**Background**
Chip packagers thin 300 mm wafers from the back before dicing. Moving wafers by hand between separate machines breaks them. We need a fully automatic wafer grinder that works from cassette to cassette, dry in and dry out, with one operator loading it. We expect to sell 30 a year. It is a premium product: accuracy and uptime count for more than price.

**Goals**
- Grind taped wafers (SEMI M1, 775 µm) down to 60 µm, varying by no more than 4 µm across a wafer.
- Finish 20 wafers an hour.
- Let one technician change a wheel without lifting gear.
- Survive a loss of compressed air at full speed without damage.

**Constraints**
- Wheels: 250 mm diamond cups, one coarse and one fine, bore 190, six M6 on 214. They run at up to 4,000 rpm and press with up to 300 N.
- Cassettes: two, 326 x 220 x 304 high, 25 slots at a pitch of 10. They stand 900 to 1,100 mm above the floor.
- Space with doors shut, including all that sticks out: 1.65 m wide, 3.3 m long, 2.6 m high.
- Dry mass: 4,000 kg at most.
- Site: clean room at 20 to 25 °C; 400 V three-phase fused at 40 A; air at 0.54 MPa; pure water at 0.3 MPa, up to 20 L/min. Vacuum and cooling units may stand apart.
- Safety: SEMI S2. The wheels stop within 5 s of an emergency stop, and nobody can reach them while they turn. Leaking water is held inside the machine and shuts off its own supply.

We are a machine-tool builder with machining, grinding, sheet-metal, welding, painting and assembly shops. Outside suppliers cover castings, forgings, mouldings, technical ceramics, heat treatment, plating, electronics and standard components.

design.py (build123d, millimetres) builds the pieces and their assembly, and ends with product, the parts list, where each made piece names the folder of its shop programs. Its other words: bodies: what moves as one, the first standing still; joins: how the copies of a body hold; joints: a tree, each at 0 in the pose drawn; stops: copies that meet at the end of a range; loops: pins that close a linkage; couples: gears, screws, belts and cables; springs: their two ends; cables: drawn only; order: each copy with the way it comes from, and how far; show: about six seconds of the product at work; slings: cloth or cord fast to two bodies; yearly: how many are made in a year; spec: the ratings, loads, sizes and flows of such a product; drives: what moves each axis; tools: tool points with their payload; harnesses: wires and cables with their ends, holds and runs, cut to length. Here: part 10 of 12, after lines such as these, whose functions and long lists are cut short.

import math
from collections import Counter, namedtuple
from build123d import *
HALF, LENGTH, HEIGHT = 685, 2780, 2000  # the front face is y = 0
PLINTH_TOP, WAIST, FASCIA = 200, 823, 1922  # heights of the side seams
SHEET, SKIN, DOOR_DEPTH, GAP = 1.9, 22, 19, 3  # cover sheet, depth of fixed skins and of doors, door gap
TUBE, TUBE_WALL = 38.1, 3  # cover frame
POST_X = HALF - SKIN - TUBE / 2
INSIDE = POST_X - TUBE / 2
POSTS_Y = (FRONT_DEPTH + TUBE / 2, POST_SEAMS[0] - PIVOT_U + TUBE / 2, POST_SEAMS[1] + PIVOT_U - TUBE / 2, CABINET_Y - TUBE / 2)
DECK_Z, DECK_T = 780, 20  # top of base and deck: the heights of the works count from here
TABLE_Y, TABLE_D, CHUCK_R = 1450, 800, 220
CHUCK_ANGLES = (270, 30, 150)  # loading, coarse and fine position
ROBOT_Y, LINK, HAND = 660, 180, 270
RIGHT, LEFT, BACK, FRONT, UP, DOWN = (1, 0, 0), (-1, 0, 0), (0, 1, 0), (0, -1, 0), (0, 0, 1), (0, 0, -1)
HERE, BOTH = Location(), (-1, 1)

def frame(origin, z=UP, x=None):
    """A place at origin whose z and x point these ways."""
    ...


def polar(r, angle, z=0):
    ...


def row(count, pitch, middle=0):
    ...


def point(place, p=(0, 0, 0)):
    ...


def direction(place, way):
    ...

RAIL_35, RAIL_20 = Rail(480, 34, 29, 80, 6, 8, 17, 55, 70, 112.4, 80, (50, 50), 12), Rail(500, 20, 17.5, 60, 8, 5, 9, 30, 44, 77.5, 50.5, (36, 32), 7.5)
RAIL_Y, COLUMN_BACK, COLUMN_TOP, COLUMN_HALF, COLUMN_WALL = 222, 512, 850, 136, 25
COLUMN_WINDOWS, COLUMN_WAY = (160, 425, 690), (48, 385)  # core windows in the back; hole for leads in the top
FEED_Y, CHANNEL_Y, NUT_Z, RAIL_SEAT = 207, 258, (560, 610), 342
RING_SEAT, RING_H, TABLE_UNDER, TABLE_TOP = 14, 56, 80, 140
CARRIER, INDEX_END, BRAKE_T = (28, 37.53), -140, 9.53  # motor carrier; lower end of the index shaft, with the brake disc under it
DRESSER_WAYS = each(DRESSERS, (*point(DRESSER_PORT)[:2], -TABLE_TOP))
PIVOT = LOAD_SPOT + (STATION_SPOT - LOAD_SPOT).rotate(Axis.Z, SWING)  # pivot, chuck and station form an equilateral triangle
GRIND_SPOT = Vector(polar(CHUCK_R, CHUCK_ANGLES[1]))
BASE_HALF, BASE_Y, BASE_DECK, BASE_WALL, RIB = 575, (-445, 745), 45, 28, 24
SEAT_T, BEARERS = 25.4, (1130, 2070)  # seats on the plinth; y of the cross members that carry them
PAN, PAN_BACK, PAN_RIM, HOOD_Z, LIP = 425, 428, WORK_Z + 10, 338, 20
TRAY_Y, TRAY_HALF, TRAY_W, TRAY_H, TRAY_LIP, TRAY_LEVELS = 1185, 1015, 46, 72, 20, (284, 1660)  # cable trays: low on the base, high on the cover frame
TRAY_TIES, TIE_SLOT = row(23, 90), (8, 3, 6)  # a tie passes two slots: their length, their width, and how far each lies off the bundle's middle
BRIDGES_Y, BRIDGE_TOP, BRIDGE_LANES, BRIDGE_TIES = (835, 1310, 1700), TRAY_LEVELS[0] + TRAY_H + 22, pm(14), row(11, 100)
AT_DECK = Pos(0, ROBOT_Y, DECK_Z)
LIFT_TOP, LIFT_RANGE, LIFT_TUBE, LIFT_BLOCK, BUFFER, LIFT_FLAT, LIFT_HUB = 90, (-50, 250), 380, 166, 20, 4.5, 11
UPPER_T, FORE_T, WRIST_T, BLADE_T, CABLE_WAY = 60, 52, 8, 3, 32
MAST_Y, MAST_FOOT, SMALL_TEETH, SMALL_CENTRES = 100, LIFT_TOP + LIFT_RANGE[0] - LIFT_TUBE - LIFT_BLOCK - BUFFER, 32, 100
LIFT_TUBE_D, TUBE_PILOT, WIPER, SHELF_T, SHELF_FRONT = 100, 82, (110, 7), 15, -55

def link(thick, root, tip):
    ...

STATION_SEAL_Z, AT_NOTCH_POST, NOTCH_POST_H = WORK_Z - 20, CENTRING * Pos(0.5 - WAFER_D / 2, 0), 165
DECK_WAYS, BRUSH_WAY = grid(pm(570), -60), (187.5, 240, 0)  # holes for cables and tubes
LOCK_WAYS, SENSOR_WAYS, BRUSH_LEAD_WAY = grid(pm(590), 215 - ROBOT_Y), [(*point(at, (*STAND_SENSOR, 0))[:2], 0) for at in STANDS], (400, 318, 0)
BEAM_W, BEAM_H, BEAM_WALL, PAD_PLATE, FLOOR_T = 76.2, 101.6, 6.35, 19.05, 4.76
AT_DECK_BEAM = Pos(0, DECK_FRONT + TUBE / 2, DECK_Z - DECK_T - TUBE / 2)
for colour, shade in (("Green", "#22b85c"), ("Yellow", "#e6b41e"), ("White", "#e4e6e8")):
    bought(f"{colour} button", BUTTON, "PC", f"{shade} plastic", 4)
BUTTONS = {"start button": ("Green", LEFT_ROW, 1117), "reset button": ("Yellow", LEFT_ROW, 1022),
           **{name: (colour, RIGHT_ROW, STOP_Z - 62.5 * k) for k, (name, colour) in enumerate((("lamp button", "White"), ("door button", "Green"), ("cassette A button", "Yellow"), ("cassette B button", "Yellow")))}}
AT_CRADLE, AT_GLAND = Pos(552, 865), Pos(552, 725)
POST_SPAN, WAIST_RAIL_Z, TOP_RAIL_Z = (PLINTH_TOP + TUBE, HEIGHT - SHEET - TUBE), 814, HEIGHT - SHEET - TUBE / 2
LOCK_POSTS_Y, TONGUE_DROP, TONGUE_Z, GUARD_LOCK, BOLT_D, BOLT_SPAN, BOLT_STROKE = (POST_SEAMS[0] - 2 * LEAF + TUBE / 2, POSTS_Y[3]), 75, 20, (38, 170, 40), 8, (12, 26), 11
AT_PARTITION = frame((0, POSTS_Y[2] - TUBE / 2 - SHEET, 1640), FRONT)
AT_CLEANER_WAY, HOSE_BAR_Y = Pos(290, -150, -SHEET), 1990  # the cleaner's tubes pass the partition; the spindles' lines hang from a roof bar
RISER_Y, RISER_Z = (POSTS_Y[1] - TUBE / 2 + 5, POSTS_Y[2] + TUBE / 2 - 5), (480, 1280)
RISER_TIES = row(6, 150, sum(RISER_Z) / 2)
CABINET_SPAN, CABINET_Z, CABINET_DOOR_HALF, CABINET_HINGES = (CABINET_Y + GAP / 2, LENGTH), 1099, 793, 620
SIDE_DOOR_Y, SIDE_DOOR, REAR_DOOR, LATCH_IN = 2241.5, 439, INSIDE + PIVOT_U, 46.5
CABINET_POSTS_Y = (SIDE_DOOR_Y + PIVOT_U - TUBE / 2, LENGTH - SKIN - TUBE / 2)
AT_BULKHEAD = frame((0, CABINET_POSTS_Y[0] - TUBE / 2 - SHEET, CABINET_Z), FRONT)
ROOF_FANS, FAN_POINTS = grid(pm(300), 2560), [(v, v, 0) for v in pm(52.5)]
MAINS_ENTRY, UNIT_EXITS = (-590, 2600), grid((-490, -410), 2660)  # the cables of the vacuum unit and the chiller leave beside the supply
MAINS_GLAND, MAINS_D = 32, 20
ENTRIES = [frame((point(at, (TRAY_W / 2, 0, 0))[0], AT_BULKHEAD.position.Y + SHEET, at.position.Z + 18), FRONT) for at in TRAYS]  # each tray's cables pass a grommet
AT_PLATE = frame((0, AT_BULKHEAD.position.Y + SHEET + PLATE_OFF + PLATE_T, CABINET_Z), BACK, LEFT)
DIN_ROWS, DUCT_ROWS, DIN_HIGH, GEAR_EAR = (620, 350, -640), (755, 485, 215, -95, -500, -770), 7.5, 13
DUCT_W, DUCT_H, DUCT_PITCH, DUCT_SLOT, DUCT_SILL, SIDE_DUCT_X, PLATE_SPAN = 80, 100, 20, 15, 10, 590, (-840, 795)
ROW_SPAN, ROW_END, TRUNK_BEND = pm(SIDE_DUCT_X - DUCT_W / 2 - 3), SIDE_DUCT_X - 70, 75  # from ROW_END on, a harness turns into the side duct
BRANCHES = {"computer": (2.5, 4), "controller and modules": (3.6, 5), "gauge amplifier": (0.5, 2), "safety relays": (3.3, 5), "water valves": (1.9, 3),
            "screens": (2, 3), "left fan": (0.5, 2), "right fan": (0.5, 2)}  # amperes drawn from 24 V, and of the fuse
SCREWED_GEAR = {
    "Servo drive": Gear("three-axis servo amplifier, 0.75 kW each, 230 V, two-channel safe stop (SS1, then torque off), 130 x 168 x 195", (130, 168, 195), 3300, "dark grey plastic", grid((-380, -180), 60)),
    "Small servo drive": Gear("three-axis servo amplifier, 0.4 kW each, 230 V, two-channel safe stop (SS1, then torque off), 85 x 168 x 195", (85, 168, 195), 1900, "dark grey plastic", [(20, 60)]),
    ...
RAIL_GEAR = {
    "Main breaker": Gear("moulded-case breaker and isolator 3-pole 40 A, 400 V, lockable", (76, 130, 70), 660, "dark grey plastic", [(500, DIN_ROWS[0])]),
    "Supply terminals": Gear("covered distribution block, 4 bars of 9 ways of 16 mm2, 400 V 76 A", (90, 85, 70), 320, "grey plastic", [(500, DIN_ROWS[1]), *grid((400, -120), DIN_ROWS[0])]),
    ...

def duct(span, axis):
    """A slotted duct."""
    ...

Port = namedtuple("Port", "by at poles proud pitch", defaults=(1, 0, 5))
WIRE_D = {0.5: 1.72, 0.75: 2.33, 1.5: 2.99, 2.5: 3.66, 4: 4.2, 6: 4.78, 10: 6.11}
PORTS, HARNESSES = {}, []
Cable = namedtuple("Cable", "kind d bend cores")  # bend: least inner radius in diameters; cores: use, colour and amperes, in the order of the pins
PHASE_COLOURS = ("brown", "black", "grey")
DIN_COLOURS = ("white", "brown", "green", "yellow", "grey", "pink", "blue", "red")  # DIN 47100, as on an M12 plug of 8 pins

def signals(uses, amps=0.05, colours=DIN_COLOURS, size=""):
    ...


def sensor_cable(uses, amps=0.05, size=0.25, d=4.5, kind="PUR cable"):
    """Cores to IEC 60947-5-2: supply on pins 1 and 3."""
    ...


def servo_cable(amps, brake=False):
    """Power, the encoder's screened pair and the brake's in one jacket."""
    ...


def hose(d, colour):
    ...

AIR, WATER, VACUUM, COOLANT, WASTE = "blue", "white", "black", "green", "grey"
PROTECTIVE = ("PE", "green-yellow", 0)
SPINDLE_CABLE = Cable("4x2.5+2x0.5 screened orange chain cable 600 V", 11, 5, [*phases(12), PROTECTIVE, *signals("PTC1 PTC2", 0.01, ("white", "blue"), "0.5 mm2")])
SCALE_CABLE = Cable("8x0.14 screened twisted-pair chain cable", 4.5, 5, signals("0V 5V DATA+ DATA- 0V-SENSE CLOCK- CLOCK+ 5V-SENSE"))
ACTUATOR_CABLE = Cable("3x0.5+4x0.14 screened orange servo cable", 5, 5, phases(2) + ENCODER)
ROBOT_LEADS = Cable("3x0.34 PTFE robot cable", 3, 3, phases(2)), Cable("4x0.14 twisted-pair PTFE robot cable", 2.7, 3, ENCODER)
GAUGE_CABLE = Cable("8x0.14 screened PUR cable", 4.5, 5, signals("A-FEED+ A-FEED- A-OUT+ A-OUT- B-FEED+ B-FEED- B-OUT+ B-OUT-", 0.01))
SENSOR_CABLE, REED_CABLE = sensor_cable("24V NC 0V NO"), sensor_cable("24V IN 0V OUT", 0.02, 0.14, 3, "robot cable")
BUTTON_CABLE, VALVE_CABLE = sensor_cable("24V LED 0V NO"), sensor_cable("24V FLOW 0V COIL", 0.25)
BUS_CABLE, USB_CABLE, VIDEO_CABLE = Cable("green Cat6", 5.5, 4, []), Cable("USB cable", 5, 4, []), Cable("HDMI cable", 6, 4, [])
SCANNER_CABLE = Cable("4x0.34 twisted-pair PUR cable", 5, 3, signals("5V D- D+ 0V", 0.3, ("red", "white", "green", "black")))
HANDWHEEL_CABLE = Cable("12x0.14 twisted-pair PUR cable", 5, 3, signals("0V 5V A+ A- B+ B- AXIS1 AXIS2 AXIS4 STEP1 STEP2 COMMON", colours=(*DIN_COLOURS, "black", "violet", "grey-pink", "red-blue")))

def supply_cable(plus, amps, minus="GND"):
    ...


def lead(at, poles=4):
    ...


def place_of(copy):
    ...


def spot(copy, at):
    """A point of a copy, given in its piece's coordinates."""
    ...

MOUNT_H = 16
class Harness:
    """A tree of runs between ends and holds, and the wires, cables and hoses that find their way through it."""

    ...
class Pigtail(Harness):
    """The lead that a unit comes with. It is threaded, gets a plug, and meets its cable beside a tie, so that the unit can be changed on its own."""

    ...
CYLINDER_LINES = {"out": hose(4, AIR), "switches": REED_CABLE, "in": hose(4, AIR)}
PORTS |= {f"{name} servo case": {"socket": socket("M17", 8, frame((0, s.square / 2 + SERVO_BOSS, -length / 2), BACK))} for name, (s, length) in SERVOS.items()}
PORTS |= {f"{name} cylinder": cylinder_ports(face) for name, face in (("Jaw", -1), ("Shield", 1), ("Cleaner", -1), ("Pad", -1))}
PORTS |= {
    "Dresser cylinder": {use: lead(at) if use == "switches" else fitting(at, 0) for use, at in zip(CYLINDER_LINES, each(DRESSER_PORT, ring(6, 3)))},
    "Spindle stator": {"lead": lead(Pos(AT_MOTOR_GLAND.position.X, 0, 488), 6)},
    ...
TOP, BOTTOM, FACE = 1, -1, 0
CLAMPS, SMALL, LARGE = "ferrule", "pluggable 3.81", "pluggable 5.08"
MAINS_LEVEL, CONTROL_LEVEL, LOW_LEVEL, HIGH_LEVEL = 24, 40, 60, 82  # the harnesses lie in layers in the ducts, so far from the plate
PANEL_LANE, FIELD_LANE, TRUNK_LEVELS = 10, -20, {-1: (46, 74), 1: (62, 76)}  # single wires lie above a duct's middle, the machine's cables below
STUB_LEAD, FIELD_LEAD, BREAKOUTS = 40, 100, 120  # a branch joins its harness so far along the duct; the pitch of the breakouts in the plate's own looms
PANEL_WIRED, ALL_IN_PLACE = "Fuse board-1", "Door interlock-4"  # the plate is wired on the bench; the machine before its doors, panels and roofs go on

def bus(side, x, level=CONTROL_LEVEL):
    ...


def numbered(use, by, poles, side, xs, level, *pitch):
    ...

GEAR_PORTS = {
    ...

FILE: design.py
    "Power supply": {"in": (CLAMPS, 3, BOTTOM, 0, MAINS_LEVEL, 8), "out": (CLAMPS, 2, TOP, 0, CONTROL_LEVEL, 8)},
    "Spindle inverter": {"in": (CLAMPS, 4, TOP, 40, MAINS_LEVEL, 11), "brake": (CLAMPS, 2, TOP, 0, MAINS_LEVEL, 11), "control": (SMALL, 6, TOP, -20, CONTROL_LEVEL), **bus(TOP, -60),
                         "sense": (CLAMPS, 3, BOTTOM, 40, MAINS_LEVEL, 8), "motor": (CLAMPS, 6, BOTTOM, 0, HIGH_LEVEL, 8)},
    "Servo drive": {"in": (LARGE, 3, TOP, 40, MAINS_LEVEL), "brake": (LARGE, 2, TOP, 20, MAINS_LEVEL), "control": (SMALL, 6, TOP, 0, CONTROL_LEVEL), **bus(TOP, -40),
                    **numbered("motor", LARGE, 8, BOTTOM, (-40, 0, 40), 70), **numbered("limits", SMALL, 8, BOTTOM, (-20, 20), HIGH_LEVEL), **numbered("scale", "D-sub", 9, TOP, (-20, 20), HIGH_LEVEL)},
    "Small servo drive": {"in": (LARGE, 3, TOP, 20, MAINS_LEVEL), "control": (SMALL, 4, TOP, 20, 52), **bus(TOP, -20), **numbered("motor", LARGE, 8, BOTTOM, (-20, 0, 20), LOW_LEVEL)},
    "Braking resistor": {"in": (CLAMPS, 2, BOTTOM, -20, MAINS_LEVEL, 10), "switch": (CLAMPS, 2, BOTTOM, 20, CONTROL_LEVEL, 6)},
    "Computer": {"power": (LARGE, 2, BOTTOM, -100, CONTROL_LEVEL), "controller": ("RJ45", 0, TOP, -100, CONTROL_LEVEL), "panel": ("RJ45", 0, TOP, -60, LOW_LEVEL),
                 "scanner": ("USB-A", 4, BOTTOM, -60, LOW_LEVEL), "touch": ("USB-A", 0, TOP, 40, LOW_LEVEL), "video": ("HDMI", 0, TOP, 80, LOW_LEVEL)},
    "Controller": {"power": (LARGE, 2, BOTTOM, -40, CONTROL_LEVEL), **bus(BOTTOM, 20), **numbered("valves", "RJ45", 0, TOP, (-20, 20), 48)},
    "Input output module": {"power": (SMALL, 12, BOTTOM, -40, 32), **bus(BOTTOM, -20), **numbered("field", SMALL, 12, TOP, (-40, -20, 0, 20, 40), 32), **numbered("local", SMALL, 12, BOTTOM, (20, 40), 32)},
    "Safety relay": {"control": (SMALL, 16, BOTTOM, 0, 46), **{f"input {k}": (SMALL, 4, TOP, 0, level) for k, level in ((1, 42), (2, 66))}},
    "Standstill monitor": {"sense": (CLAMPS, 3, TOP, 0, MAINS_LEVEL, 7), "control": (SMALL, 6, BOTTOM, 0, CONTROL_LEVEL)},
    "Gauge amplifier": {"power": (LARGE, 2, BOTTOM, -20, CONTROL_LEVEL), **bus(BOTTOM, 0), **numbered("gauge", SMALL, 8, TOP, (-20, 20), 56)},
    "Actuator driver": {"power": (LARGE, 2, BOTTOM, -20, CONTROL_LEVEL), **bus(BOTTOM, 0), **numbered("motor", SMALL, 8, TOP, (-20, 0, 20), 56)},
    "Branch breaker": {"in": (CLAMPS, 3, TOP, 0, MAINS_LEVEL, 10), "out": (CLAMPS, 4, TOP, 0, 46, 8), "brush": (CLAMPS, 2, BOTTOM, 0, LOW_LEVEL, 8)},
    "Terminal row": {**numbered("top", CLAMPS, 7, TOP, row(5, 40), 30, 5.2), **numbered("bottom", CLAMPS, 3, BOTTOM, row(9, 20), 30, 5.2), **numbered("face", CLAMPS, 5, FACE, (40, 80), 0, 5.2),
                     "guards": (CLAMPS, 7, TOP, 0, 48, 5.2), **numbered("guard", CLAMPS, 8, BOTTOM, row(4, 40), 48, 5)}}


def gear_port(name, by, poles, side, x, level, pitch=5):
    _, high, deep = (SCREWED_GEAR | RAIL_GEAR)[name].size
    edge, z = (high / 2 - GEAR_EAR, level) if name in SCREWED_GEAR else (high / 2, level - DIN_HIGH)
    return Port(by, frame((x, side * edge, z), (0, side, 0), RIGHT if by == CLAMPS else UP) if side else Pos(x, -0.1 * high, deep), poles, 0, pitch)


PORTS |= {name: {use: gear_port(name, *port) for use, port in ports.items()} for name, ports in GEAR_PORTS.items()}


def on_plate(*at):
    return Vector(point(AT_PLATE, at))


def in_duct(corners):
    """The duct that holds most of a run, if one does."""
    shares = Counter()
    for a, b in zip(corners, corners[1:]):
        for t in row(10, 0.1, 0.5):
            x, y, z = point(AT_PLATE.inverse(), tuple(a + (b - a) * t))
            rows = [f"Wiring duct-{k}" for k, v in enumerate(DUCT_ROWS, 1) if abs(y - v) < DUCT_W / 2]
            shares[None if z < 0 else f"Side duct-{1 + (x > 0)}" if abs(abs(x) - SIDE_DUCT_X) < DUCT_W / 2 else rows[0] if rows else None] += (b - a).length
    duct, share = shares.most_common(1)[0]
    return {"in": duct} if duct and share > 0.58 * shares.total() else {}


class Ducted(Harness):
    """A harness with a lane of its own in the cabinet: down the side duct on the machine's side s, and from there along the rows."""

    def __init__(self, name, after, s, level, offset=PANEL_LANE, lead=STUB_LEAD, entry=0, pitch=STUB_LEAD):
        super().__init__(name, after)
        self.side, self.level, self.offset, self.lead, self.entry, self.pitch, self.stubs = -s * SIDE_DUCT_X, level, offset, lead, entry, pitch, {}

    def in_side_duct(self, y):
        return self.lane("side", self.hold(on_plate(self.side, y, self.level), UP), ducted=True)

    def in_row(self, duct, x):
        return self.lane(duct, self.hold(on_plate(x, duct + self.offset, self.level), RIGHT), ducted=True)

    def gear(self, name):
        """An end on the control gear, given as copy and port."""
        end = self.end(*name.split(":"))
        node = self.nodes[end]
        x, y, z = point(AT_PLATE.inverse(), tuple(node.at))
        self.stubs[end] = (min((v for v in DUCT_ROWS if (v - y) * node.way.Z > 0), key=lambda v: abs(v - y)), x, z)
        return end

    def loop(self, nets, size, amps, *names, colour="dark blue"):
        """Single wires from unit to unit."""
        for a, b in zip(names, names[1:]):
            self.wire(self.gear(a), self.gear(b), nets, size, amps, colour)

    def feed(self, kind, source, load, tag="", pins=None):
        self.cable(kind, self.gear(source), load, tag, pins)

    def gather(self):
        for end, (duct, x, z) in self.stubs.items():  # each branch turns the way that most of its wires go
            others = [self.stubs.get(b if a == end else a, (None,)) for a, b, _ in self.links if end in (a, b)]
            way = math.copysign(1, sum(math.copysign(1, (other[1] if other[0] == duct else self.side) - x) for other in others) or self.side)
            self.run(end, on_plate(x, duct + self.offset, z), self.in_row(duct, way * min(self.pitch * math.ceil(round(x * way + self.lead) / self.pitch), ROW_END)), ducted=True)
        for duct in [duct for duct in DUCT_ROWS if duct in self.lanes]:
            y = duct + self.offset
            self.run(self.in_row(duct, math.copysign(ROW_END, self.side)), on_plate(self.side, y, self.level), self.turn_off(y), ducted=True)
        super().gather()

    def turn_off(self, y):
        return self.in_side_duct(y + math.copysign(max(SIDE_DUCT_X - ROW_END, self.lead - 15), self.entry - y))


def wire_mains():
    h = Ducted("Mains", PANEL_WIRED, -1, MAINS_LEVEL, pitch=BREAKOUTS)

    def link(nets, size, amps, *names, colour="black 600 V"):
        h.loop(nets, size, amps, *names, colour=colour)

    def three(stage):
        return f"{stage}L1 {stage}L2 {stage}L3"
    link(three(2), 10, 25, "Main breaker-1:out", "Line filter-1:in")
    link("N0", 10, 10, "Supply terminals-1:in 1", "Line filter-1:in")
    link(three(3) + " N", 10, 25, "Line filter-1:out", "Supply terminals-2:in 1")
    link(three(3), 10, 22, "Supply terminals-2:out 1", "Feeder breaker-1:in")
    link(three(3), 10, 3.4, "Supply terminals-2:out 2", "Pump breaker-1:in")
    link("3L1", 10, 4, "Supply terminals-2:tap 1", "Circuit breaker-1:in")
    link("3L2", 10, 0.6, "Supply terminals-2:tap 1", "Circuit breaker-2:in")
    link("3L2 3L3", 10, 2.5, "Supply terminals-2:tap 2", "Circuit breaker-3:in")
    link("N", 10, 10, "Supply terminals-2:in 2", "Terminal row-1:top 2")
    link(three(4), 10, 22, "Feeder breaker-1:out", "Contactor-1:in")
    link(three(5), 10, 22, "Contactor-1:out", "Contactor-2:in")
    link(three(6), 10, 22, "Contactor-2:out", "Supply terminals-3:in 2")
    link(three(6), 10, 8, "Supply terminals-3:out 1", "Circuit breaker-4:in")
    link("PE", 10, 0, "Supply terminals-1:in 1", "Terminal row-1:top 4")
    link("PE", 10, 0, "Supply terminals-1:in 1", "Line filter-1:earth")
    for k, outlet in ((1, "in 1"), (2, "out 2")):
        link(three(6), 10, 12, f"Supply terminals-3:{outlet}", f"Spindle inverter-{k}:in")
        link("PE", 10, 0, "Supply terminals-1:in 2", f"Spindle inverter-{k}:in")
        link(" ".join(f"SPINDLE{k}:{phase}" for phase in "UVW"), 2.5, 0.01, f"Spindle inverter-{k}:sense", f"Standstill monitor-{k}:sense")
        link(f"SUPPLY{k}", 1.5, 2.5, "Circuit breaker-3:out", f"Power supply-{k}:in")
    amplifiers = ("Servo drive-1", "Servo drive-2", "Small servo drive-1")
    for k, (amplifier, braked) in enumerate(zip(amplifiers, ("Spindle inverter-1", "Spindle inverter-2", "Servo drive-2")), 1):
        link(f"7L{k}", 2.5, 8, "Circuit breaker-4:out", f"{amplifier}:in")
        link(f"RESISTOR{k}+ RESISTOR{k}-", 2.5, 2, f"{braked}:brake", f"Braking resistor-{k}:in", colour="red silicone 600 V")
    for load, size, amps in (*[(amplifier, 2.5, 8) for amplifier in amplifiers], ("Power supply-1", 1.5, 2.5), ("Power supply-2", 1.5, 2.5)):
        link("N", size, amps, "Terminal row-1:top 2", f"{load}:in")
        link("PE", size, 0, "Terminal row-1:top 4", f"{load}:in")
    link(three(8), 1.5, 3.4, "Pump breaker-1:out", "Terminal row-1:top 5")
    link("CHILLER", 1.5, 4, "Circuit breaker-1:out", "Terminal row-1:top 3")
    link("FILTER-FAN", 1.5, 0.6, "Circuit breaker-2:out", "Terminal row-1:top 3")


def wire_controls():
    Ducted("24 V feed", PANEL_WIRED, 1, MAINS_LEVEL, FIELD_LANE).loop("+24V GND", 2.5, 14.8, "Power supply-1:out", "Fuse board-1:J9", colour="dark blue silicone")  # laid apart, it bears the supply's 20 A
    h = Ducted("Controls", PANEL_WIRED, 1, CONTROL_LEVEL, pitch=BREAKOUTS)
    stop, door, guard = (f"Safety relay-{k}:control" for k in (1, 2, 3))
    monitors, modules = ([f"{name}-{k}:{use}" for k in (1, 2)] for name, use in (("Standstill monitor", "control"), ("Input output module", "power")))
    inverters, amplifiers = [f"Spindle inverter-{k}:control" for k in (1, 2)], ["Servo drive-1:control", "Servo drive-2:control", "Small servo drive-1:control"]
    for k, load in enumerate(("Computer-1:power", "Terminal row-2:top 5", "Gauge amplifier-1:power", "Terminal row-2:top 3", modules[0], "Terminal row-2:top 1"), 1):
        h.loop(f"OUT{k} GND", 0.75, list(BRANCHES.values())[k - 1][0], f"Fuse board-1:J{k}", load)
    for load in ("Controller-1:power", *modules):
        h.loop("OUT2 GND", 0.75, 1, "Terminal row-2:top 4", load)
    h.loop("OUT4 GND", 0.5, 1.2, "Terminal row-2:top 3", stop, door, guard, *monitors)
    h.loop("OUT4 GND", 0.5, 1.6, "Terminal row-2:top 2", *amplifiers)
    h.loop("OUT4 GND", 0.5, 0.5, "Terminal row-2:top 2", "Terminal row-2:guards")
    h.loop("1H24V", 4, 12, "Power supply-2:out", "Handler contactor-1:in")
    h.loop("2H24V", 4, 12, "Handler contactor-1:out", "Handler contactor-2:in")
    h.loop("3H24V", 4, 12, "Handler contactor-2:out", "Branch breaker-1:in")
    h.loop("H0V", 4, 12, "Power supply-2:out", "Branch breaker-1:in")
    for relay, name, tag in ((stop, "Contactor", "K"), (door, "Handler contactor", "HK")):  # a channel for each coil; the mirror contacts lie in the relay's reset loop
        coils = [f"{name}-{k}:coil" for k in (1, 2)]
        for k, coil in enumerate(coils, 1):
            h.loop(f"{tag}{k}", 0.5, 0.2, relay, coil)
        h.loop("GND", 0.5, 0.4, "Terminal row-2:top 3", *coils)
        for k, pair in enumerate(zip((relay, *coils), (*coils, relay))):
            h.loop(f"{tag}-MIRROR{k}", 0.5, 0.05, *pair)
    h.loop("SPINDLE-SS1 SPINDLE-SS2", 0.5, 0.05, stop, *inverters[::-1])
    h.loop("GND", 0.5, 0.1, "Terminal row-2:top 2", *inverters)
    h.loop("SERVO-SS1 SERVO-SS2", 0.5, 0.05, door, *amplifiers[::-1])
    h.loop("STOP-OK1 STOP-OK2", 0.5, 0.05, stop, door)
    h.loop("GUARDS-OK1 GUARDS-OK2", 0.5, 0.05, guard, stop)
    h.loop("GUARD0A GUARD0B GUARD4A GUARD4B", 0.5, 0.05, guard, "Terminal row-2:guards")
    release = (modules[1], *monitors, "Contactor-1:coil", "Contactor-2:coil", "Terminal row-2:guards")
    for k, pair in enumerate(zip(release, release[1:]), 1):
        h.loop(f"UNLOCK{k}", 0.5, 1.3, *pair)
    for k, unit in enumerate((stop, door, guard, *monitors), 1):
        h.loop(f"STATE{k}", 0.5, 0.01, unit, modules[1])
    for k, unit in enumerate((*inverters, amplifiers[1]), 1):
        h.loop(f"HOT{k}A HOT{k}B", 0.5, 0.01, unit, f"Braking resistor-{k}:switch", colour="white silicone")
    for k in (1, 2):
        h.loop(f"DRIVER{k}+ DRIVER{k}-", 1.5, 6, "Branch breaker-1:out", f"Actuator driver-{k}:power")
    h.loop("BRUSH-ON", 0.5, 0.01, modules[0], "Branch breaker-1:in")
    h.loop("CHILLER-STOP1 CHILLER-STOP2", 0.5, 0.05, modules[0], "Terminal row-1:top 1", colour="orange 600 V")
    stations = ["Controller-1", "Input output module-1", "Input output module-2", "Gauge amplifier-1", "Actuator driver-1", "Actuator driver-2",
                "Servo drive-1", "Servo drive-2", "Small servo drive-1", "Spindle inverter-1", "Spindle inverter-2"]
    for source, station in zip(["Computer-1:controller", *[f"{name}:bus out" for name in stations]], stations):
        h.feed(BUS_CABLE, source, h.gear(f"{station}:bus in"))


def wire_supply():
    """The works' cable is tied up the left wall and stripped under the main switch."""
    h, wall, x = Harness("Supply", ALL_IN_PLACE), "Cabinet left side-1", SHEET - HALF
    ties = [h.clip(wall, (x, MAINS_ENTRY[1], z), RIGHT, UP) for z in (560, 880, 1200)]
    works, strip = h.free_end("works", "open", (MAINS_ENTRY[0], LENGTH, MAINS_D / 2 + 1), FRONT), h.free_end("strip", "strip", h.beside(ties[-1], MAINS_D / 2, 0, 60), DOWN)
    gland = h.hold(spot("Mains gland-1", (0, 0, 14)), UP, by="Mains gland-1")
    h.run(works, h.beside(gland, z=-30), gland, *ties, strip)
    h.cable(Cable("5x10 rubber cable 600 V", MAINS_D, 3, [*signals("L1 L2 L3", 25, PHASE_COLOURS), ("N0", "blue", 10), PROTECTIVE]), works, strip)
    switch, bars, neutral = h.end("Main switch contacts-1", "in"), h.end("Supply terminals-1", "face 1"), h.end("Supply terminals-1", "face 2")
    landing, fork = h.ahead(bars, 90), h.beside(strip, z=60)
    h.run(strip, fork, h.ahead(switch, 60), switch, dressed=True)
    h.run(strip, fork, (fork.X, landing.Y - 30, landing.Z), h.ahead(neutral, 60), neutral, dressed=True)
    h.run(strip, fork, (fork.X, landing.Y, fork.Z), (landing.X, landing.Y, fork.Z), landing, bars, dressed=True)  # the earth core is the longest, and lets go last
    h.wire(strip, switch, "L1 L2 L3", 10, 25, "black 600 V")
    h.wire(strip, neutral, "N0", 10, 10)
    h.wire(strip, bars, "PE", 10, 0)
    stud = h.earth("Cabinet floor-1")
    foot = h.ahead(stud, 35)
    ties = [h.clip(wall, (x, foot.Y, z), RIGHT, UP) for z in (1350, 1020, 690, 360)]
    lane = h.nodes[ties[0]].at.X + WIRE_D[10] / 2
    h.run(bars, (landing.X, foot.Y, landing.Z), (lane, foot.Y, landing.Z), *ties, (lane, foot.Y, foot.Z + 20), foot, stud, dressed=True)
    h.wire(bars, stud, "PE", 10, 0)
    h = Harness("Switched supply", ALL_IN_PLACE)
    switch, breaker = h.end("Main switch contacts-1", "out"), h.end("Main breaker-1", "in")
    over = h.ahead(breaker, 18)
    ties = [h.clip(wall, (x, y, z), RIGHT, along) for y, z, along in ((MAINS_ENTRY[1], 1700, UP), (2500, over.Z, FRONT))]
    lane = h.nodes[ties[0]].at.X + 7
    h.run(switch, h.ahead(switch, 40), (lane, MAINS_ENTRY[1], 1660), ties[0], (lane, MAINS_ENTRY[1], over.Z), ties[1], (lane, 2420, over.Z), (over.X, 2420, over.Z), over, breaker, dressed=True)
    h.wire(switch, breaker, "1L1 1L2 1L3", 10, 25, "black 600 V")


def wire_outside_units():
    """The vacuum unit and the chiller stand apart; their cables leave through the floor."""
    units = {"Vacuum unit": Cable("4x1.5 rubber cable 600 V", 11, 3, [*signals("8L1 8L2 8L3", 3.4, PHASE_COLOURS), PROTECTIVE]),
             "Chiller": Cable("5x1.5 rubber cable 600 V", 11, 3, [*signals("CHILLER N", 4, ("brown", "blue")), PROTECTIVE, *signals("CHILLER-STOP1 CHILLER-STOP2", colours=PHASE_COLOURS[1:])])}
    for k, (name, kind) in enumerate(units.items(), 1):
        h, copy = Harness(f"{name} supply", ALL_IN_PLACE), f"Motor gland-{k + 2}"
        terminals, gland = h.end("Terminal row-1", f"face {3 - k}"), h.hold(spot(copy, (0, 0, 12)), UP, by=copy)
        unit = h.free_end(name, "open", (UNIT_EXITS[k - 1][0], LENGTH, kind.d / 2 + 1), FRONT)
        h.cable(kind, terminals, h.run(terminals, h.beside(gland, z=30), gland, h.beside(gland, z=-30), unit))


def wire_door_straps():
    """Each hangs in a bow along its door's hinge."""
    for k in (1, 2, 3):
        h = Harness(f"Door strap {k}", "Latch cam-3")
        post, door = h.earth(f"Cabinet post-{k + 1}"), h.end(f"Earth stud-{k}")
        h.wire(post, h.run(post, door, slack=35), "PE", 4, 0)


def wire_cabinet_fittings():
    """Fans, touch panel and inlet valve: their leads leave the ducts through slots."""
    h = Ducted("Cabinet fittings", ALL_IN_PLACE, 1, HIGH_LEVEL - 12, lead=60)

    def out_of_row(duct, x, reach):
        return h.in_row(duct, x - STUB_LEAD), on_plate(x, duct + h.offset, h.level), on_plate(x, duct + reach, h.level)
    for k, (x, _, _) in enumerate(ROOF_FANS, 1):  # long enough to plug in before the roof is down
        fan, tie = h.end(f"Cabinet fan-{k}"), h.clip("Cabinet top bar-1", (x + 60, CABINET_POSTS_Y[0] + TUBE / 2, TOP_RAIL_Z - 8), BACK, RIGHT)
        h.run(*out_of_row(DUCT_ROWS[0], -x - 100, 60), h.beside(tie, 40, 3), tie, ducted=True)
        h.run(tie, h.beside(tie, -55, 90, -15), fan, slack=15)
        h.feed(supply_cable(f"OUT{6 + k}", 0.5), f"Fuse board-1:J{6 + k}", fan)
    fixed = h.clip("Cabinet post-2", (POST_X + 8, CABINET_POSTS_Y[0] + TUBE / 2, 860), BACK, UP)
    moving = h.clip("Cabinet side door-1", (HALF - SHEET, SIDE_DOOR_Y + 165, 1170), LEFT, UP)
    h.run(h.turn_off(DUCT_ROWS[4] + h.offset), on_plate(-SIDE_DUCT_X - 30, -360, h.level), on_plate(-SIDE_DUCT_X - 48, -360, h.level), fixed)
    h.run(fixed, moving, slack=45, cover="spiral")
    for use, kind, source in (("power", supply_cable("OUT6", 1), "Terminal row-2:bottom 1"), ("network", BUS_CABLE._replace(kind="green flex Cat6"), "Computer-1:panel")):
        plug = h.end("Touch panel-1", use, after="Latch cam-1")
        h.feed(kind, source, h.run(moving, h.beside(moving, -27, 8, 85), h.beside(plug, -22, -10, -110), plug))
    h.nodes[moving].words["after"] = "Latch cam-1"
    v = Pigtail(h, "Water inlet valve-1", "Inlet valve")
    gland = v.hold(spot("Cord gland-3", (0, 0, 12)), UP, by="Cord gland-3")
    tie = v.run(v.unit, gland, v.beside(gland, z=20), v.beside(gland, y=-30, z=50), v.clip("Cabinet floor-1", (480, 2540, PLINTH_TOP + FLOOR_T), UP, BACK))
    plug = v.couple(sensor_cable("24V FLOW 0V COIL FAULT", 0.5, d=5), "M12", "Input output module-1:local 1", tie, FRONT)
    h.run(*out_of_row(DUCT_ROWS[-1], -480, h.nodes[plug].at.Z - CABINET_Z - DUCT_ROWS[-1]), plug, ducted=True)


# ============================================================ wiring of the machine
UNDER_DECK, UNDER_BARS, BASE_FRONT = DECK_Z - DECK_T, POST_SPAN[1], TABLE_Y + BASE_Y[0]
PARTITION_Y, CHAMBER_X = AT_PARTITION.position.Y, PAN + SHEET / 2
ROBOT_LINES, COUPLING_X, TUBES_Z = ("shoulder", "elbow", "wrist", "vacuum"), -325, 1355
HANDS, BELOW = {-1: "Left", 1: "Right"}, (0, 0, -800)  # the base is open below


def one_of(piece, s):
    """The copy on the left or right side."""
    return f"{piece}-{(s + 3) // 2}"


def on_bridge(h, k, lane, *xs):
    """Ties in a lane of a cable bridge; gives the last."""
    return [h.lane(("bridge", k, lane), h.tie(f"Cable bridge-{k + 1}", (x, BRIDGES_Y[k] + BRIDGE_LANES[lane], BRIDGE_TOP), UP, RIGHT)) for x in xs][-1]


def through_deck(at):
    x, y, _ = point(AT_DECK, at)
    return (x, y, DECK_Z + 8), (x, y, UNDER_DECK - 8)


def robot_coupling(h, use, other, **words):
    """The robot's harness parts from the machine's under the deck, at three plug pairs and a tube union between two ties."""
    k = ROBOT_LINES.index(use)
    at = (COUPLING_X, ROBOT_Y + 9 * BOTH[k % 2], UNDER_DECK - 12 - 18 * (k // 2))
    return h.free_end(use, "fitting" if use == "vacuum" else "M12 8", at, LEFT if other == "Robot" else RIGHT, mates=f"{other}.{use}", keyed=f"sleeve marked {use}", **words)

class Trunk(Ducted):
    """The cables of one tray. They pass the bulkhead and the mounting plate into the side duct."""

    def __init__(self, s, high):
        self.s, self.tray, self.floor = s, f"Cable tray-{(s + 7) // 2 - 2 * high}", TRAY_LEVELS[high] + SHEET
        super().__init__(f"{HANDS[s]} {('lower', 'upper')[high]} tray", ALL_IN_PLACE, s, TRUNK_LEVELS[s][high], FIELD_LANE, FIELD_LEAD, ENTRIES[2 * high].position.Z - CABINET_Z)
        self.x = spot(self.tray, (TRAY_W / 2, 0, 0)).X
        self.side, self.inlet = -self.x, self.entry - math.copysign(TRUNK_BEND, self.entry)
        for y in TRAY_TIES[::-3]:
            self.in_tray(TRAY_Y + y)
        self.run(self.in_tray(LENGTH), on_plate(self.side, self.entry, self.level), self.in_side_duct(self.inlet), ducted=True)

    def in_tray(self, y):
        """The tie nearest to y."""
        y = min((TRAY_Y + v for v in TRAY_TIES), key=lambda v: abs(v - y))
        loose = y > POSTS_Y[3] and self.floor < DECK_Z  # no hand gets between base and cabinet
        return self.lane("tray", self.hold((self.x, y, self.floor), BACK, UP, **{} if loose else {"tie": self.tray}))

    def turn_off(self, y):
        return self.in_tray(LENGTH) if abs(y - self.entry) < TRUNK_BEND else self.in_side_duct(self.inlet) if abs(y - self.entry) < 2 * TRUNK_BEND else super().turn_off(y)

    def onto_bridge(self, k):
        """Climbs over the tray's wall into the rear lane of a bridge."""
        y = BRIDGES_Y[k] + BRIDGE_LANES[1]
        return self.run(self.in_tray(y + 280), (self.x, y + 125, BRIDGE_TOP - 2), (self.s * (BASE_HALF - 2), y + 35, BRIDGE_TOP + 24), on_bridge(self, k, 1, 500 * self.s))


def wire_guards(h, s):
    """Each guard lock takes in its panel's switch; terminal row 2 puts the four in series."""
    leg = h.clip(one_of("Deck leg", s), (s * 585, AT_DECK_BEAM.position.Y + TUBE / 2, 620), BACK, UP)
    low = h.clip(one_of("Deck leg", s), (s * 585, AT_DECK_BEAM.position.Y + TUBE / 2, 450), BACK, UP)
    h.run(leg, low, (h.x, 195, 345), h.in_tray(285))
    for bay, post in enumerate((one_of("Lock post", s), f"Corner post-{s + 3}")):
        k, b = s + 2 + bay, BOTH[bay]
        chain, link, switch = h.end(f"Door interlock-{k}", "chain"), h.end(f"Door interlock-{k}", "panel"), h.end(f"Panel interlock-{k}")
        tie = h.clip(post, (s * INSIDE, LOCK_POSTS_Y[bay], 930), (-s, 0, 0), UP)
        for plug in (chain, link):
            h.run(plug, h.beside(plug, -24 * s, 8 * b, -65), tie)
        h.run(tie, h.beside(switch, -28 * s, 45 * b, 5), switch)
        if bay:
            h.run(tie, *[h.clip("Base-1", (s * BASE_HALF, BEARERS[1] - 35, z), (s, 0, 0), UP) for z in (700, 450)], h.in_tray(LENGTH))  # clear of the key for the base's screw
        else:
            h.run(tie, *through_deck(LOCK_WAYS[s > 0]), leg)
        into, between, out = (f"GUARD{n}A GUARD{n}B" for n in (k - 1, f"{k}P", k))
        h.feed(Cable("8x0.5 PUR cable", 7, 3, signals(f"SHUT{k} OUT4 {into} {out} GND UNLOCK5", 0.35)), f"Terminal row-2:guard {5 - k}", chain)
        h.cable(Cable("6x0.5 PUR cable", 6, 3, signals(f"OUT4 {into} {between} GND", colours=DIN_COLOURS[1:])), link, switch)
    return leg, low


def wire_lower_tray(s):
    h, k, out = Trunk(s, False), (3 - s) // 2, (s, 0, 0)
    leg, low = wire_guards(h, s)
    g = Pigtail(h, one_of("Gauge head", s), f"Gauge {k}")
    y = g.nodes[g.unit].at.Y
    tie = g.run(g.unit, g.ahead(g.unit, 25), g.beside(g.unit, 62 * s, 0, -45), g.clip(one_of("Chamber side", s), (s * CHAMBER_X, y, 920), out, UP), g.clip("Base-1", (s * 555, y, DECK_Z), UP, RIGHT),
                g.clip("Base-1", (s * BASE_HALF, y, DECK_Z - 20), out, UP))
    h.run(g.couple(GAUGE_CABLE, "M12", f"Gauge amplifier-1:gauge {k}", tie, DOWN), h.clip("Base-1", (s * BASE_HALF, y - 25, 520), out, UP), h.in_tray(1650))
    a = Pigtail(h, f"Large actuator case-{(s + 5) // 2}", f"Swing {k}")
    tie = a.run(a.unit, *[(s * PIVOT.X, TABLE_Y + PIVOT.Y + 8.5, DECK_Z - z) for z in (0, BASE_DECK)], a.clip("Base-1", (s * (BASE_HALF - BASE_WALL), TABLE_Y - 5, 650), (-s, 0, 0), UP, [(-90 * s, 0, 0), BELOW]))
    h.run(a.couple(ACTUATOR_CABLE, "M12", f"Actuator driver-2:motor {k}", tie, DOWN), (s * 560, 1420, 450), (h.x, 1440, 360), h.in_tray(1545))
    sensor = h.end(one_of("Cassette sensor", s))
    x, y, _ = h.nodes[sensor].at
    ties = [h.clip("Deck-1", (v, y, UNDER_DECK), DOWN, RIGHT) for v in (x + 90 * s, 490 * s)]
    h.run(sensor, (x, y, UNDER_DECK), (x + 30 * s, y, UNDER_DECK - 28), *ties, leg)
    h.feed(SENSOR_CABLE, f"Input output module-1:field {(7 - s) // 2}", sensor, f"CASSETTE{k}")
    h.onto_bridge(0)
    (wire_handler if s < 0 else wire_services)(h, low)


def inside_leg(h, s, z):
    return h.clip(one_of("Deck leg", s), (s * (585 - TUBE / 2), AT_DECK_BEAM.position.Y, z), (-s, 0, 0), UP)


def wire_handler(h, low):
    door, front = h.end("Door cylinder-1"), inside_leg(h, -1, 600)
    h.run(door, h.beside(door, -28, 5, -50), h.beside(front, 0, -45, 110), front, h.beside(front, 0, 32, -75), low)
    h.feed(sensor_cable("S11 S21 S22 S12"), "Safety relay-2:input 1", door, "LOAD-DOOR")
    aligner, pressure = h.end("Station servo case-1"), h.end("Air unit-1", "switch")
    h.run(aligner, h.beside(aligner, 75, -10, -130), on_bridge(h, 0, 1, -300))
    h.run(pressure, h.beside(pressure, -5, -35, -60), on_bridge(h, 0, 1, -300))
    h.feed(servo_cable(2.6), "Small servo drive-1:motor 3", aligner, "ALIGNER")
    h.feed(SENSOR_CABLE, "Input output module-1:field 4", pressure, "AIR")
    near, drop = (h.clip("Deck-1", (x, ROBOT_Y, UNDER_DECK), DOWN, RIGHT) for x in (COUPLING_X - 120, -530))
    h.run(near, drop, (h.x, ROBOT_Y, 620), (h.x, ROBOT_Y + 10, 400), h.in_tray(735))
    for k, joint in enumerate(ROBOT_LINES[:3], 1):
        h.feed(ACTUATOR_CABLE, f"Actuator driver-1:motor {k}", h.run(near, robot_coupling(h, joint, "Robot")), joint.upper())
    n = Pigtail(h, "Notch sensor-1", "Notch")
    tie = n.run(n.unit, *[spot("Notch post-1", (0, y, NOTCH_POST_H - z)) for y, z in ((-15, 36), (-42, 70))], n.clip("Deck-1", (-570, 860, DECK_Z), UP, BACK))
    h.run(n.couple(REED_CABLE, "M8", "Input output module-1:field 4", tie, FRONT), h.clip("Deck-1", (-570, 670, DECK_Z), UP, BACK), (-570, 620, DECK_Z + 20), through_deck(DECK_WAYS[0])[1], (h.x, 600, 400), h.in_tray(735))
    for lug, way in ((h.end("Base-1"), [h.in_tray(1995)]), (h.end("Deck-1"), [drop]), (h.earth("Service floor-1"), [(-545, 420, 300), (-572, 450, 400), h.in_tray(555)])):
        h.run(lug, *way)
        h.wire(h.gear("Supply terminals-1:down 1"), lug, "PE", 6, 0)


def wire_services(h, low):
    c = Pigtail(h, "Scanner-1", "Scanner")
    gland = c.hold(spot("Cord gland-2", (0, 0, 12)), BACK, by="Cord gland-2")
    tie = c.run(c.unit, *[(AT_CRADLE.position.X, y, z) for y, z in ((-222, 785), (-180, 712), (-110, 642), (-62, 695))], c.ahead(gland, -18), gland, c.ahead(gland, 35), inside_leg(c, 1, 660))
    h.run(c.couple(SCANNER_CABLE, "M12", "Computer-1:scanner", tie, DOWN), h.beside(low, -25, -10, 50), low)
    spinner, lift = h.end("Station servo case-2"), h.end("Lift servo case-1")
    h.run(spinner, h.beside(spinner, 75, -70, -80), (h.x - 5, 700, 390), h.in_tray(825))
    h.feed(servo_cable(2.6), "Small servo drive-1:motor 2", spinner, "SPINNER")
    floor = [h.clip("Service floor-1", (225, y, PLINTH_TOP + FLOOR_T), UP, BACK) for y in (560, 660)]
    h.run(lift, h.beside(lift, 60, -62, -30), *floor, (235, 770, 350), (300, 835, 400), on_bridge(h, 0, 1, 400))
    h.feed(servo_cable(2.6, True), "Small servo drive-1:motor 1", lift, "LIFT")
    for n, (valve, x) in enumerate((*[(f"Small water valve-{k}", 300) for k in (1, 2, 3)], ("Large water valve-1", 200), ("Large water valve-2", 200), ("Large water valve-3", 100))):
        coil = h.end(valve, "coil")
        h.run(coil, on_bridge(h, 0, 1, x))
        h.feed(VALVE_CABLE, f"Input output module-1:field {1 + n // 3}", coil, f"WATER{n + 1}")
    power, data, leak = h.end("Chuck valves-1", "power"), h.end("Chuck valves-1", "bus", keyed="D-coded"), h.end("Leak sensor-1")
    for end in (power, data):
        h.run(end, (320, 885, 395), on_bridge(h, 0, 1, 400))
    h.run(leak, (260, 890, 370), on_bridge(h, 0, 1, 400))
    h.feed(supply_cable("OUT2", 0.6), "Terminal row-2:bottom 8", power, pins=(1, 3))
    h.feed(BUS_CABLE, "Controller-1:valves 1", data)
    h.feed(SENSOR_CABLE, "Input output module-1:field 3", leak, "LEAK")
    b, (over, under) = Pigtail(h, "Brush motor case-1", "Brush"), through_deck(BRUSH_LEAD_WAY)
    tie = b.run(b.unit, b.beside(b.unit, 26, 15, -40), b.beside(b.unit, 20, 18, -170), b.clip("Base-1", (over[0], BASE_FRONT + 108, DECK_Z), UP, BACK),
                (over[0], BASE_FRONT + 15, DECK_Z + 24), over, under, b.clip("Base-1", (over[0], BASE_FRONT, 700), FRONT, UP))
    h.run(b.couple(supply_cable("+", 0.5, "-"), "M12", "Branch breaker-1:brush", tie, DOWN), (over[0] + 5, 900, 450), on_bridge(h, 0, 1, 500))
    h.onto_bridge(2)
    index = h.end("Brake servo case-1")
    h.run(index, (390, 1670, BRIDGE_TOP + 15), on_bridge(h, 2, 1, 500))
    h.feed(servo_cable(4.4, True), "Servo drive-1:motor 3", index, "INDEX")
    for k in (1, 2, 3):
        h.feed(servo_cable(4.4), f"Servo drive-2:motor {k}", h.run(on_bridge(h, 2, 1, 200), h.end("Index union body-1", f"motor {k}")), f"CHUCK{k}")
    stop, p = h.end("Stop button body-1"), Pigtail(h, "Coiled cord-1", "Handwheel", "Coiled cord-1")
    into_tray = (h.x, 2120, 440), (h.x, 2110, 350), h.in_tray(LENGTH)
    h.run(stop, *[h.clip("Bulkhead-1", (600, AT_BULKHEAD.position.Y, z), FRONT, UP) for z in (1100, 850, 580)], *into_tray)
    h.feed(sensor_cable("S11 S21 A B", 0.05, 0.5, 6), "Safety relay-1:input 1", stop, "STOP")
    tie = p.run(p.unit, p.ahead(p.unit, 18), p.ahead(p.unit, 34), p.clip("Bulkhead-1", (622, AT_BULKHEAD.position.Y, 640), FRONT, UP))
    h.run(p.couple(HANDWHEEL_CABLE, "M12", "Input output module-2:local 1", tie, DOWN), *into_tray)


def wire_head(h, s):
    """Tied under the rear roof bar. The spindle's cable hangs in a bow from the bar before it, the scale's in a rolling loop beside the column."""
    k = (3 - s) // 2
    column, x = f"Column-{k}", s * GRIND_SPOT.X

    def on_bar(at):
        return h.lane("bar", h.clip("Roof bar-6", (s * at, POSTS_Y[3] + 9, UNDER_BARS), DOWN, RIGHT))
    outer, middle = on_bar(470), on_bar(330 + 60 * (s > 0))
    h.run(h.in_tray(LENGTH), (h.x, POSTS_Y[3] - 8, 1750), (h.x - 8 * s, POSTS_Y[3], 1850), outer)
    servo, scale = h.end(f"Brake servo case-{k + 1}"), h.end(f"Scale reader-{k}")
    h.feed(servo_cable(4.4, True), f"Servo drive-1:motor {k}", h.run(middle, servo), f"FEED{k}")
    m = Pigtail(h, f"Spindle stator-{k}", f"Spindle {k}")
    gland = m.run(m.unit, m.hold(spot(f"Motor gland-{k}", (0, 0, 12)), UP, by=f"Motor gland-{k}"))
    bow = m.run(gland, m.beside(gland, 0, 45, 285), m.clip("Roof bar-5", (x - 62, HOSE_BAR_Y, UNDER_BARS), DOWN, BACK), slack=20)
    tie = m.run(bow, m.clip("Roof bar-6", (x - 62 + 95 * s, POSTS_Y[3] - TUBE / 2, TOP_RAIL_Z - 8), FRONT, RIGHT), slack=6)
    h.run(m.couple(SPINDLE_CABLE, "M23", f"Spindle inverter-{k}:motor", tie, (s, 0, 0)), (h.x - 8 * s, POSTS_Y[3] - 35, 1860), (h.x, POSTS_Y[3] - 25, 1750), h.in_tray(LENGTH))
    ties = [h.clip(column, spot(column, (COLUMN_HALF, 322, z)), RIGHT, UP) for z in (530, 820)]
    h.run(scale, h.beside(scale, z=-75), h.beside(scale, z=-150), h.beside(scale, -2, 45, -198), h.beside(ties[0], 3, 0, -48), ties[0])
    rise = h.run(*ties, middle if s > 0 else on_bar(200))
    h.feed(SCALE_CABLE, f"Servo drive-1:scale {k}", scale, f"SCALE{k}")
    inside = h.clip(column, spot(column, (COLUMN_WAY[0], CHANNEL_Y + COLUMN_WALL, 745)), BACK, UP, [(-COLUMN_WAY[0], 0, -50), (0, 300, 0)])
    h.run(inside, *[spot(column, (*COLUMN_WAY, z)) for z in (COLUMN_TOP - 38, COLUMN_TOP + 5)], rise)
    for n in (0, 1):
        sensor = h.end(f"Limit sensor-{2 * k - 1 + n}")
        h.run(sensor, h.beside(sensor, 8, 22, 25), *[spot(column, (COLUMN_WAY[0] + 5, 370, 620))][n:], inside)
        h.feed(SENSOR_CABLE, f"Servo drive-1:limits {k}", sensor, f"LIMIT{k}{'-+'[n]}")


def wire_upper_tray(s):
    h, post, inward = Trunk(s, True), f"Corner post-{s + 2}", (-s, 0, 0)
    wire_head(h, s)
    ties = [h.clip(post, (s * INSIDE, POSTS_Y[0], z), inward, UP) for z in (1190, 1330, 1560)]
    h.run(*ties, (h.x, 150, h.floor + 5), h.in_tray(0))
    for k, (name, (_, x, z)) in enumerate(BUTTONS.items(), 1):
        if x * s > 0:
            button = h.end(f"Button body-{k}")
            h.run(button, ties[z > 1120])
            h.feed(BUTTON_CABLE, f"Input output module-2:field {(3, 1, 2)[(k - 1) // 2]}", button, name.removesuffix(" button").upper().replace(" ", "-"))
    if s > 0:
        fan = h.end("Fan filter unit-1")
        h.run(fan, (h.x - 15, 1010, 1770), h.in_tray(1095))
        h.feed(Cable("3x1.5 PUR cable 600 V", 8, 3, [("FILTER-FAN", "brown", 0.6), ("N", "blue", 0.6), PROTECTIVE]), "Terminal row-1:bottom 5", fan)
    else:
        wire_front(h, post, ties)
        wire_partition(h)


def wire_front(h, post, ties):
    h.feed(sensor_cable("A B S12 S22", 0.05, 0.5, 6), "Safety relay-1:input 2", h.run(ties[1], h.end("Stop button body-2")), "STOP")
    top = h.clip(post, (-INSIDE, POSTS_Y[0], 1780), RIGHT, UP)
    h.run(top, h.in_tray(0))
    tower, meter = h.end("Tower base-1"), h.end("Pressure meter-1")
    h.run(tower, h.beside(tower, -20, 18, -38), h.clip("Roof bar-1", (-550, POSTS_Y[0], UNDER_BARS), DOWN, RIGHT), h.beside(top, 16, 0, 120), top)
    h.feed(sensor_cable("RED AMBER 0V GREEN BUZZER", 0.1, d=5), "Input output module-2:field 4", tower, "TOWER")
    h.feed(sensor_cable("24V ALARM 0V VALUE"), "Input output module-2:field 4", h.run(top, meter), "PRESSURE")
    x, _, z = spot("Hose grommet-6", (0, 0, 0))
    fork, behind = h.hold((x, -14, z), BACK), h.clip("Front cover-1", (x - 130, SHEET, z), BACK, RIGHT)
    h.run(fork, (x, 30, z), (x - 50, 75, z), behind)  # a service loop lets the console stand off while it is plugged
    h.run(behind, (h.x, 100, 1650), h.in_tray(0))
    for use, kind, source in (("power", supply_cable("OUT6", 1), "Terminal row-2:bottom 2"), ("video", VIDEO_CABLE, "Computer-1:video"), ("touch", USB_CABLE, "Computer-1:touch")):
        h.feed(kind, source, h.run(fork, h.end("Monitor-1", use)))
    for lug in (h.earth(post), h.earth("Front cover-1")):
        h.run(lug, top)
        h.wire(h.gear("Supply terminals-1:tap 1"), lug, "PE", 6, 0)


def wire_partition(h):
    low, high = (h.clip("Partition-1", (x, PARTITION_Y, z), FRONT, along) for x, z, along in ((-440, 1530, RIGHT), (-540, 1720, UP)))
    h.run(low, high, (-570, 1150, 1790), (h.x, 1110, 1735), h.in_tray(1185))
    power, data, safety = (h.run(low, h.end("Valve terminal-1", use, keyed=f"{code}-coded")) for use, code in (("power", "A"), ("bus", "D"), ("safety", "B")))
    h.feed(supply_cable("OUT2", 0.6), "Terminal row-2:bottom 9", power, pins=(1, 3))
    h.feed(BUS_CABLE, "Controller-1:valves 2", data)
    h.feed(sensor_cable("COIL1 COIL2 0V SHUT", 0.1, 0.5, 6), "Safety relay-2:input 2", safety, "EXHAUST")
    h.feed(supply_cable("24V", 0.7, "0V"), "Input output module-2:field 4", h.run(high, h.end("Lamp tube-1")), "LAMP", (1, 3))


def wire_table():
    """All of it turns with the table: through the windows of the index shaft and down its bore to the rotor of union and slip ring."""
    def under(r, angle, z):
        return spot("Index table-1", polar(r, angle, z))
    for k, angle in enumerate(CHUCK_ANGLES, 1):
        h = Harness(f"Chuck motor {k}", "@index union")
        ring_lead, motor = h.end("Index union rotor-1", f"motor {k}"), h.end(f"Chuck servo case-{k}", fitted_in_place=True)
        h.run(ring_lead, under(17, angle + 60, -115), motor)
        h.cable(servo_cable(4.4), ring_lead, motor, f"CHUCK{k}")
        lay_hose(f"Chuck {k} vacuum", hose(10, VACUUM), ("Index union rotor-1", f"chuck {k}"), (f"Angle union body-{k}",), under(8, angle, -110), under(75, angle, -36), after="Index belt-1")
    for k, angle in enumerate(CHUCK_ANGLES[1:], 1):
        h = Harness(f"Dresser {k}", "Porous disc-3")
        way = DRESSER_WAYS[k - 1].position
        bearing = math.degrees(math.atan2(way.Y, way.X))
        top, foot = h.hold(spot("Index table-1", (way.X, way.Y, TABLE_UNDER)), UP), h.hold(under(20, angle, INDEX_END), UP)
        tie = h.clip("Motor carrier-1", under(95, angle + 25, CARRIER[0]), DOWN, polar(1, angle + 25))
        h.run(top, spot("Index table-1", (way.X, way.Y, CARRIER[0] - 2)), under(205, bearing - 14, -14), tie, under(58, angle + 10, -50), under(22, angle, -88), foot)
        for use, kind in CYLINDER_LINES.items():
            h.cable(kind, h.run(foot, h.end("Index union rotor-1", f"dresser {k} {use}")), h.run(top, h.end(f"Dresser cylinder-{k}", use)), f"DRESSER{k}")


def wire_robot():
    """Leads and vacuum tube are tied in each link, twist in the hollow shafts, and hang in a rolling loop under the lift."""
    h = Harness("Robot", "Wrist plate-1")

    def in_link(link, thick, x):
        return h.clip(link, spot(link, (x, 0, thick - 5)), DOWN, direction(place_of(link), RIGHT), [(0, 0, MOUNT_H - thick)])
    fore, upper = in_link("Forearm-1", FORE_T, 115), in_link("Upper arm-1", UPPER_T, 75)
    shelf = h.clip("Lift bracket-1", spot("Lift bracket-1", (0, MAST_Y - RAIL_20.top - SHELF_T, -85)), FRONT, UP)
    deck = h.clip("Deck-1", (COUPLING_X + 120, ROBOT_Y, UNDER_DECK), DOWN, RIGHT)
    h.run(fore, *[spot("Forearm-1", at) for at in ((30, 0, 22), (0, 0, 2), (0, 0, -12))], *[spot("Upper arm-1", at) for at in ((LINK, 0, 40), (LINK, 0, 20), (LINK - 13, 0, 7), (LINK - 32, 0, 8))], upper, cover=None)
    h.run(upper, *[spot("Upper arm-1", at) for at in ((42, 0, 26), (20, 0, 21), (0, 0, 0), (0, 0, -25))], *[spot("Lift tube-1", at) for at in ((0, 0, LIFT_TUBE - 70), (0, 8, -8))], shelf, cover=None)
    h.run(shelf, spot("Lift tube-1", (0, 8, -8)), h.end("Large actuator case-1"))
    h.run(shelf, h.beside(shelf, 0, -6, -35), h.beside(shelf, -62, -12, -95), h.beside(shelf, -125, -20, -20), h.beside(deck, 62, 0, -90), deck, cover="braid")
    for joint, actuator, tie in (("shoulder", "Large", shelf), ("elbow", "Elbow", upper), ("wrist", "Wrist", fore)):
        plug = h.run(deck, robot_coupling(h, joint, "Left lower tray", fitted_in_place=True))
        for use, kind in zip(("motor", "encoder"), ROBOT_LEADS):
            h.cable(kind, plug, h.run(tie, h.end(f"{actuator} actuator case-1", None if actuator == "Large" else use)), joint.upper())
    h.cable(hose(3, VACUUM), h.run(deck, robot_coupling(h, "vacuum", "Left tubes")), h.run(fore, h.end("Wrist actuator case-1", "vacuum")))


# ============================================================ air, vacuum and water
def lay_hose(name, kind, a, b, *way, after=ALL_IN_PLACE):
    """A single hose; way lists points, and ties as host, place, up and along."""
    h = Harness(name, after)
    h.cable(kind, h.end(*a), h.run(h.end(*a), *[h.clip(*at) if len(tuple(at)) > 3 else at for at in way], h.end(*b)))


class Tubes(Harness):
    """From the valve terminal along the foot of the partition, and down one side's riser."""

    def __init__(self, s):
        super().__init__(f"{HANDS[s]} tubes", ALL_IN_PLACE)
        self.s = s
        self.foot = [self.clip("Partition-1", (x, PARTITION_Y, TUBES_Z), FRONT, RIGHT) for x in ((-330, -520), (70, 130, 320, 520))[s > 0]]
        self.riser = [self.tie(one_of("Tube riser", s), (s * (INSIDE - SHEET), sum(RISER_Y) / 2 + 10, z), (-s, 0, 0), UP) for z in RISER_TIES if not 540 < z < DECK_Z]  # none where the base stands close
        self.run(*self.foot, *self.riser[::-1])
        self.corner = self.run(self.riser[1], self.clip("Base-1", (s * BASE_HALF, BASE_FRONT + 60, 570), (s, 0, 0), BACK))
        self.run(self.riser[0], (s * 590, 1250, 420), on_bridge(self, 1, 0, 500 * s))

    def valve(self, name, use, load, kind=None):
        port = self.end("Valve terminal-1", f"{name} {use}")
        self.run(port, self.foot[0])
        self.cable(kind or CYLINDER_LINES[use], port, load, name.upper().replace(" ", ""))

    def cylinder(self, name, copy, tie, *points, port=""):
        for use in CYLINDER_LINES:
            self.valve(name, use, self.run(tie, *points, self.end(copy, port + use)))
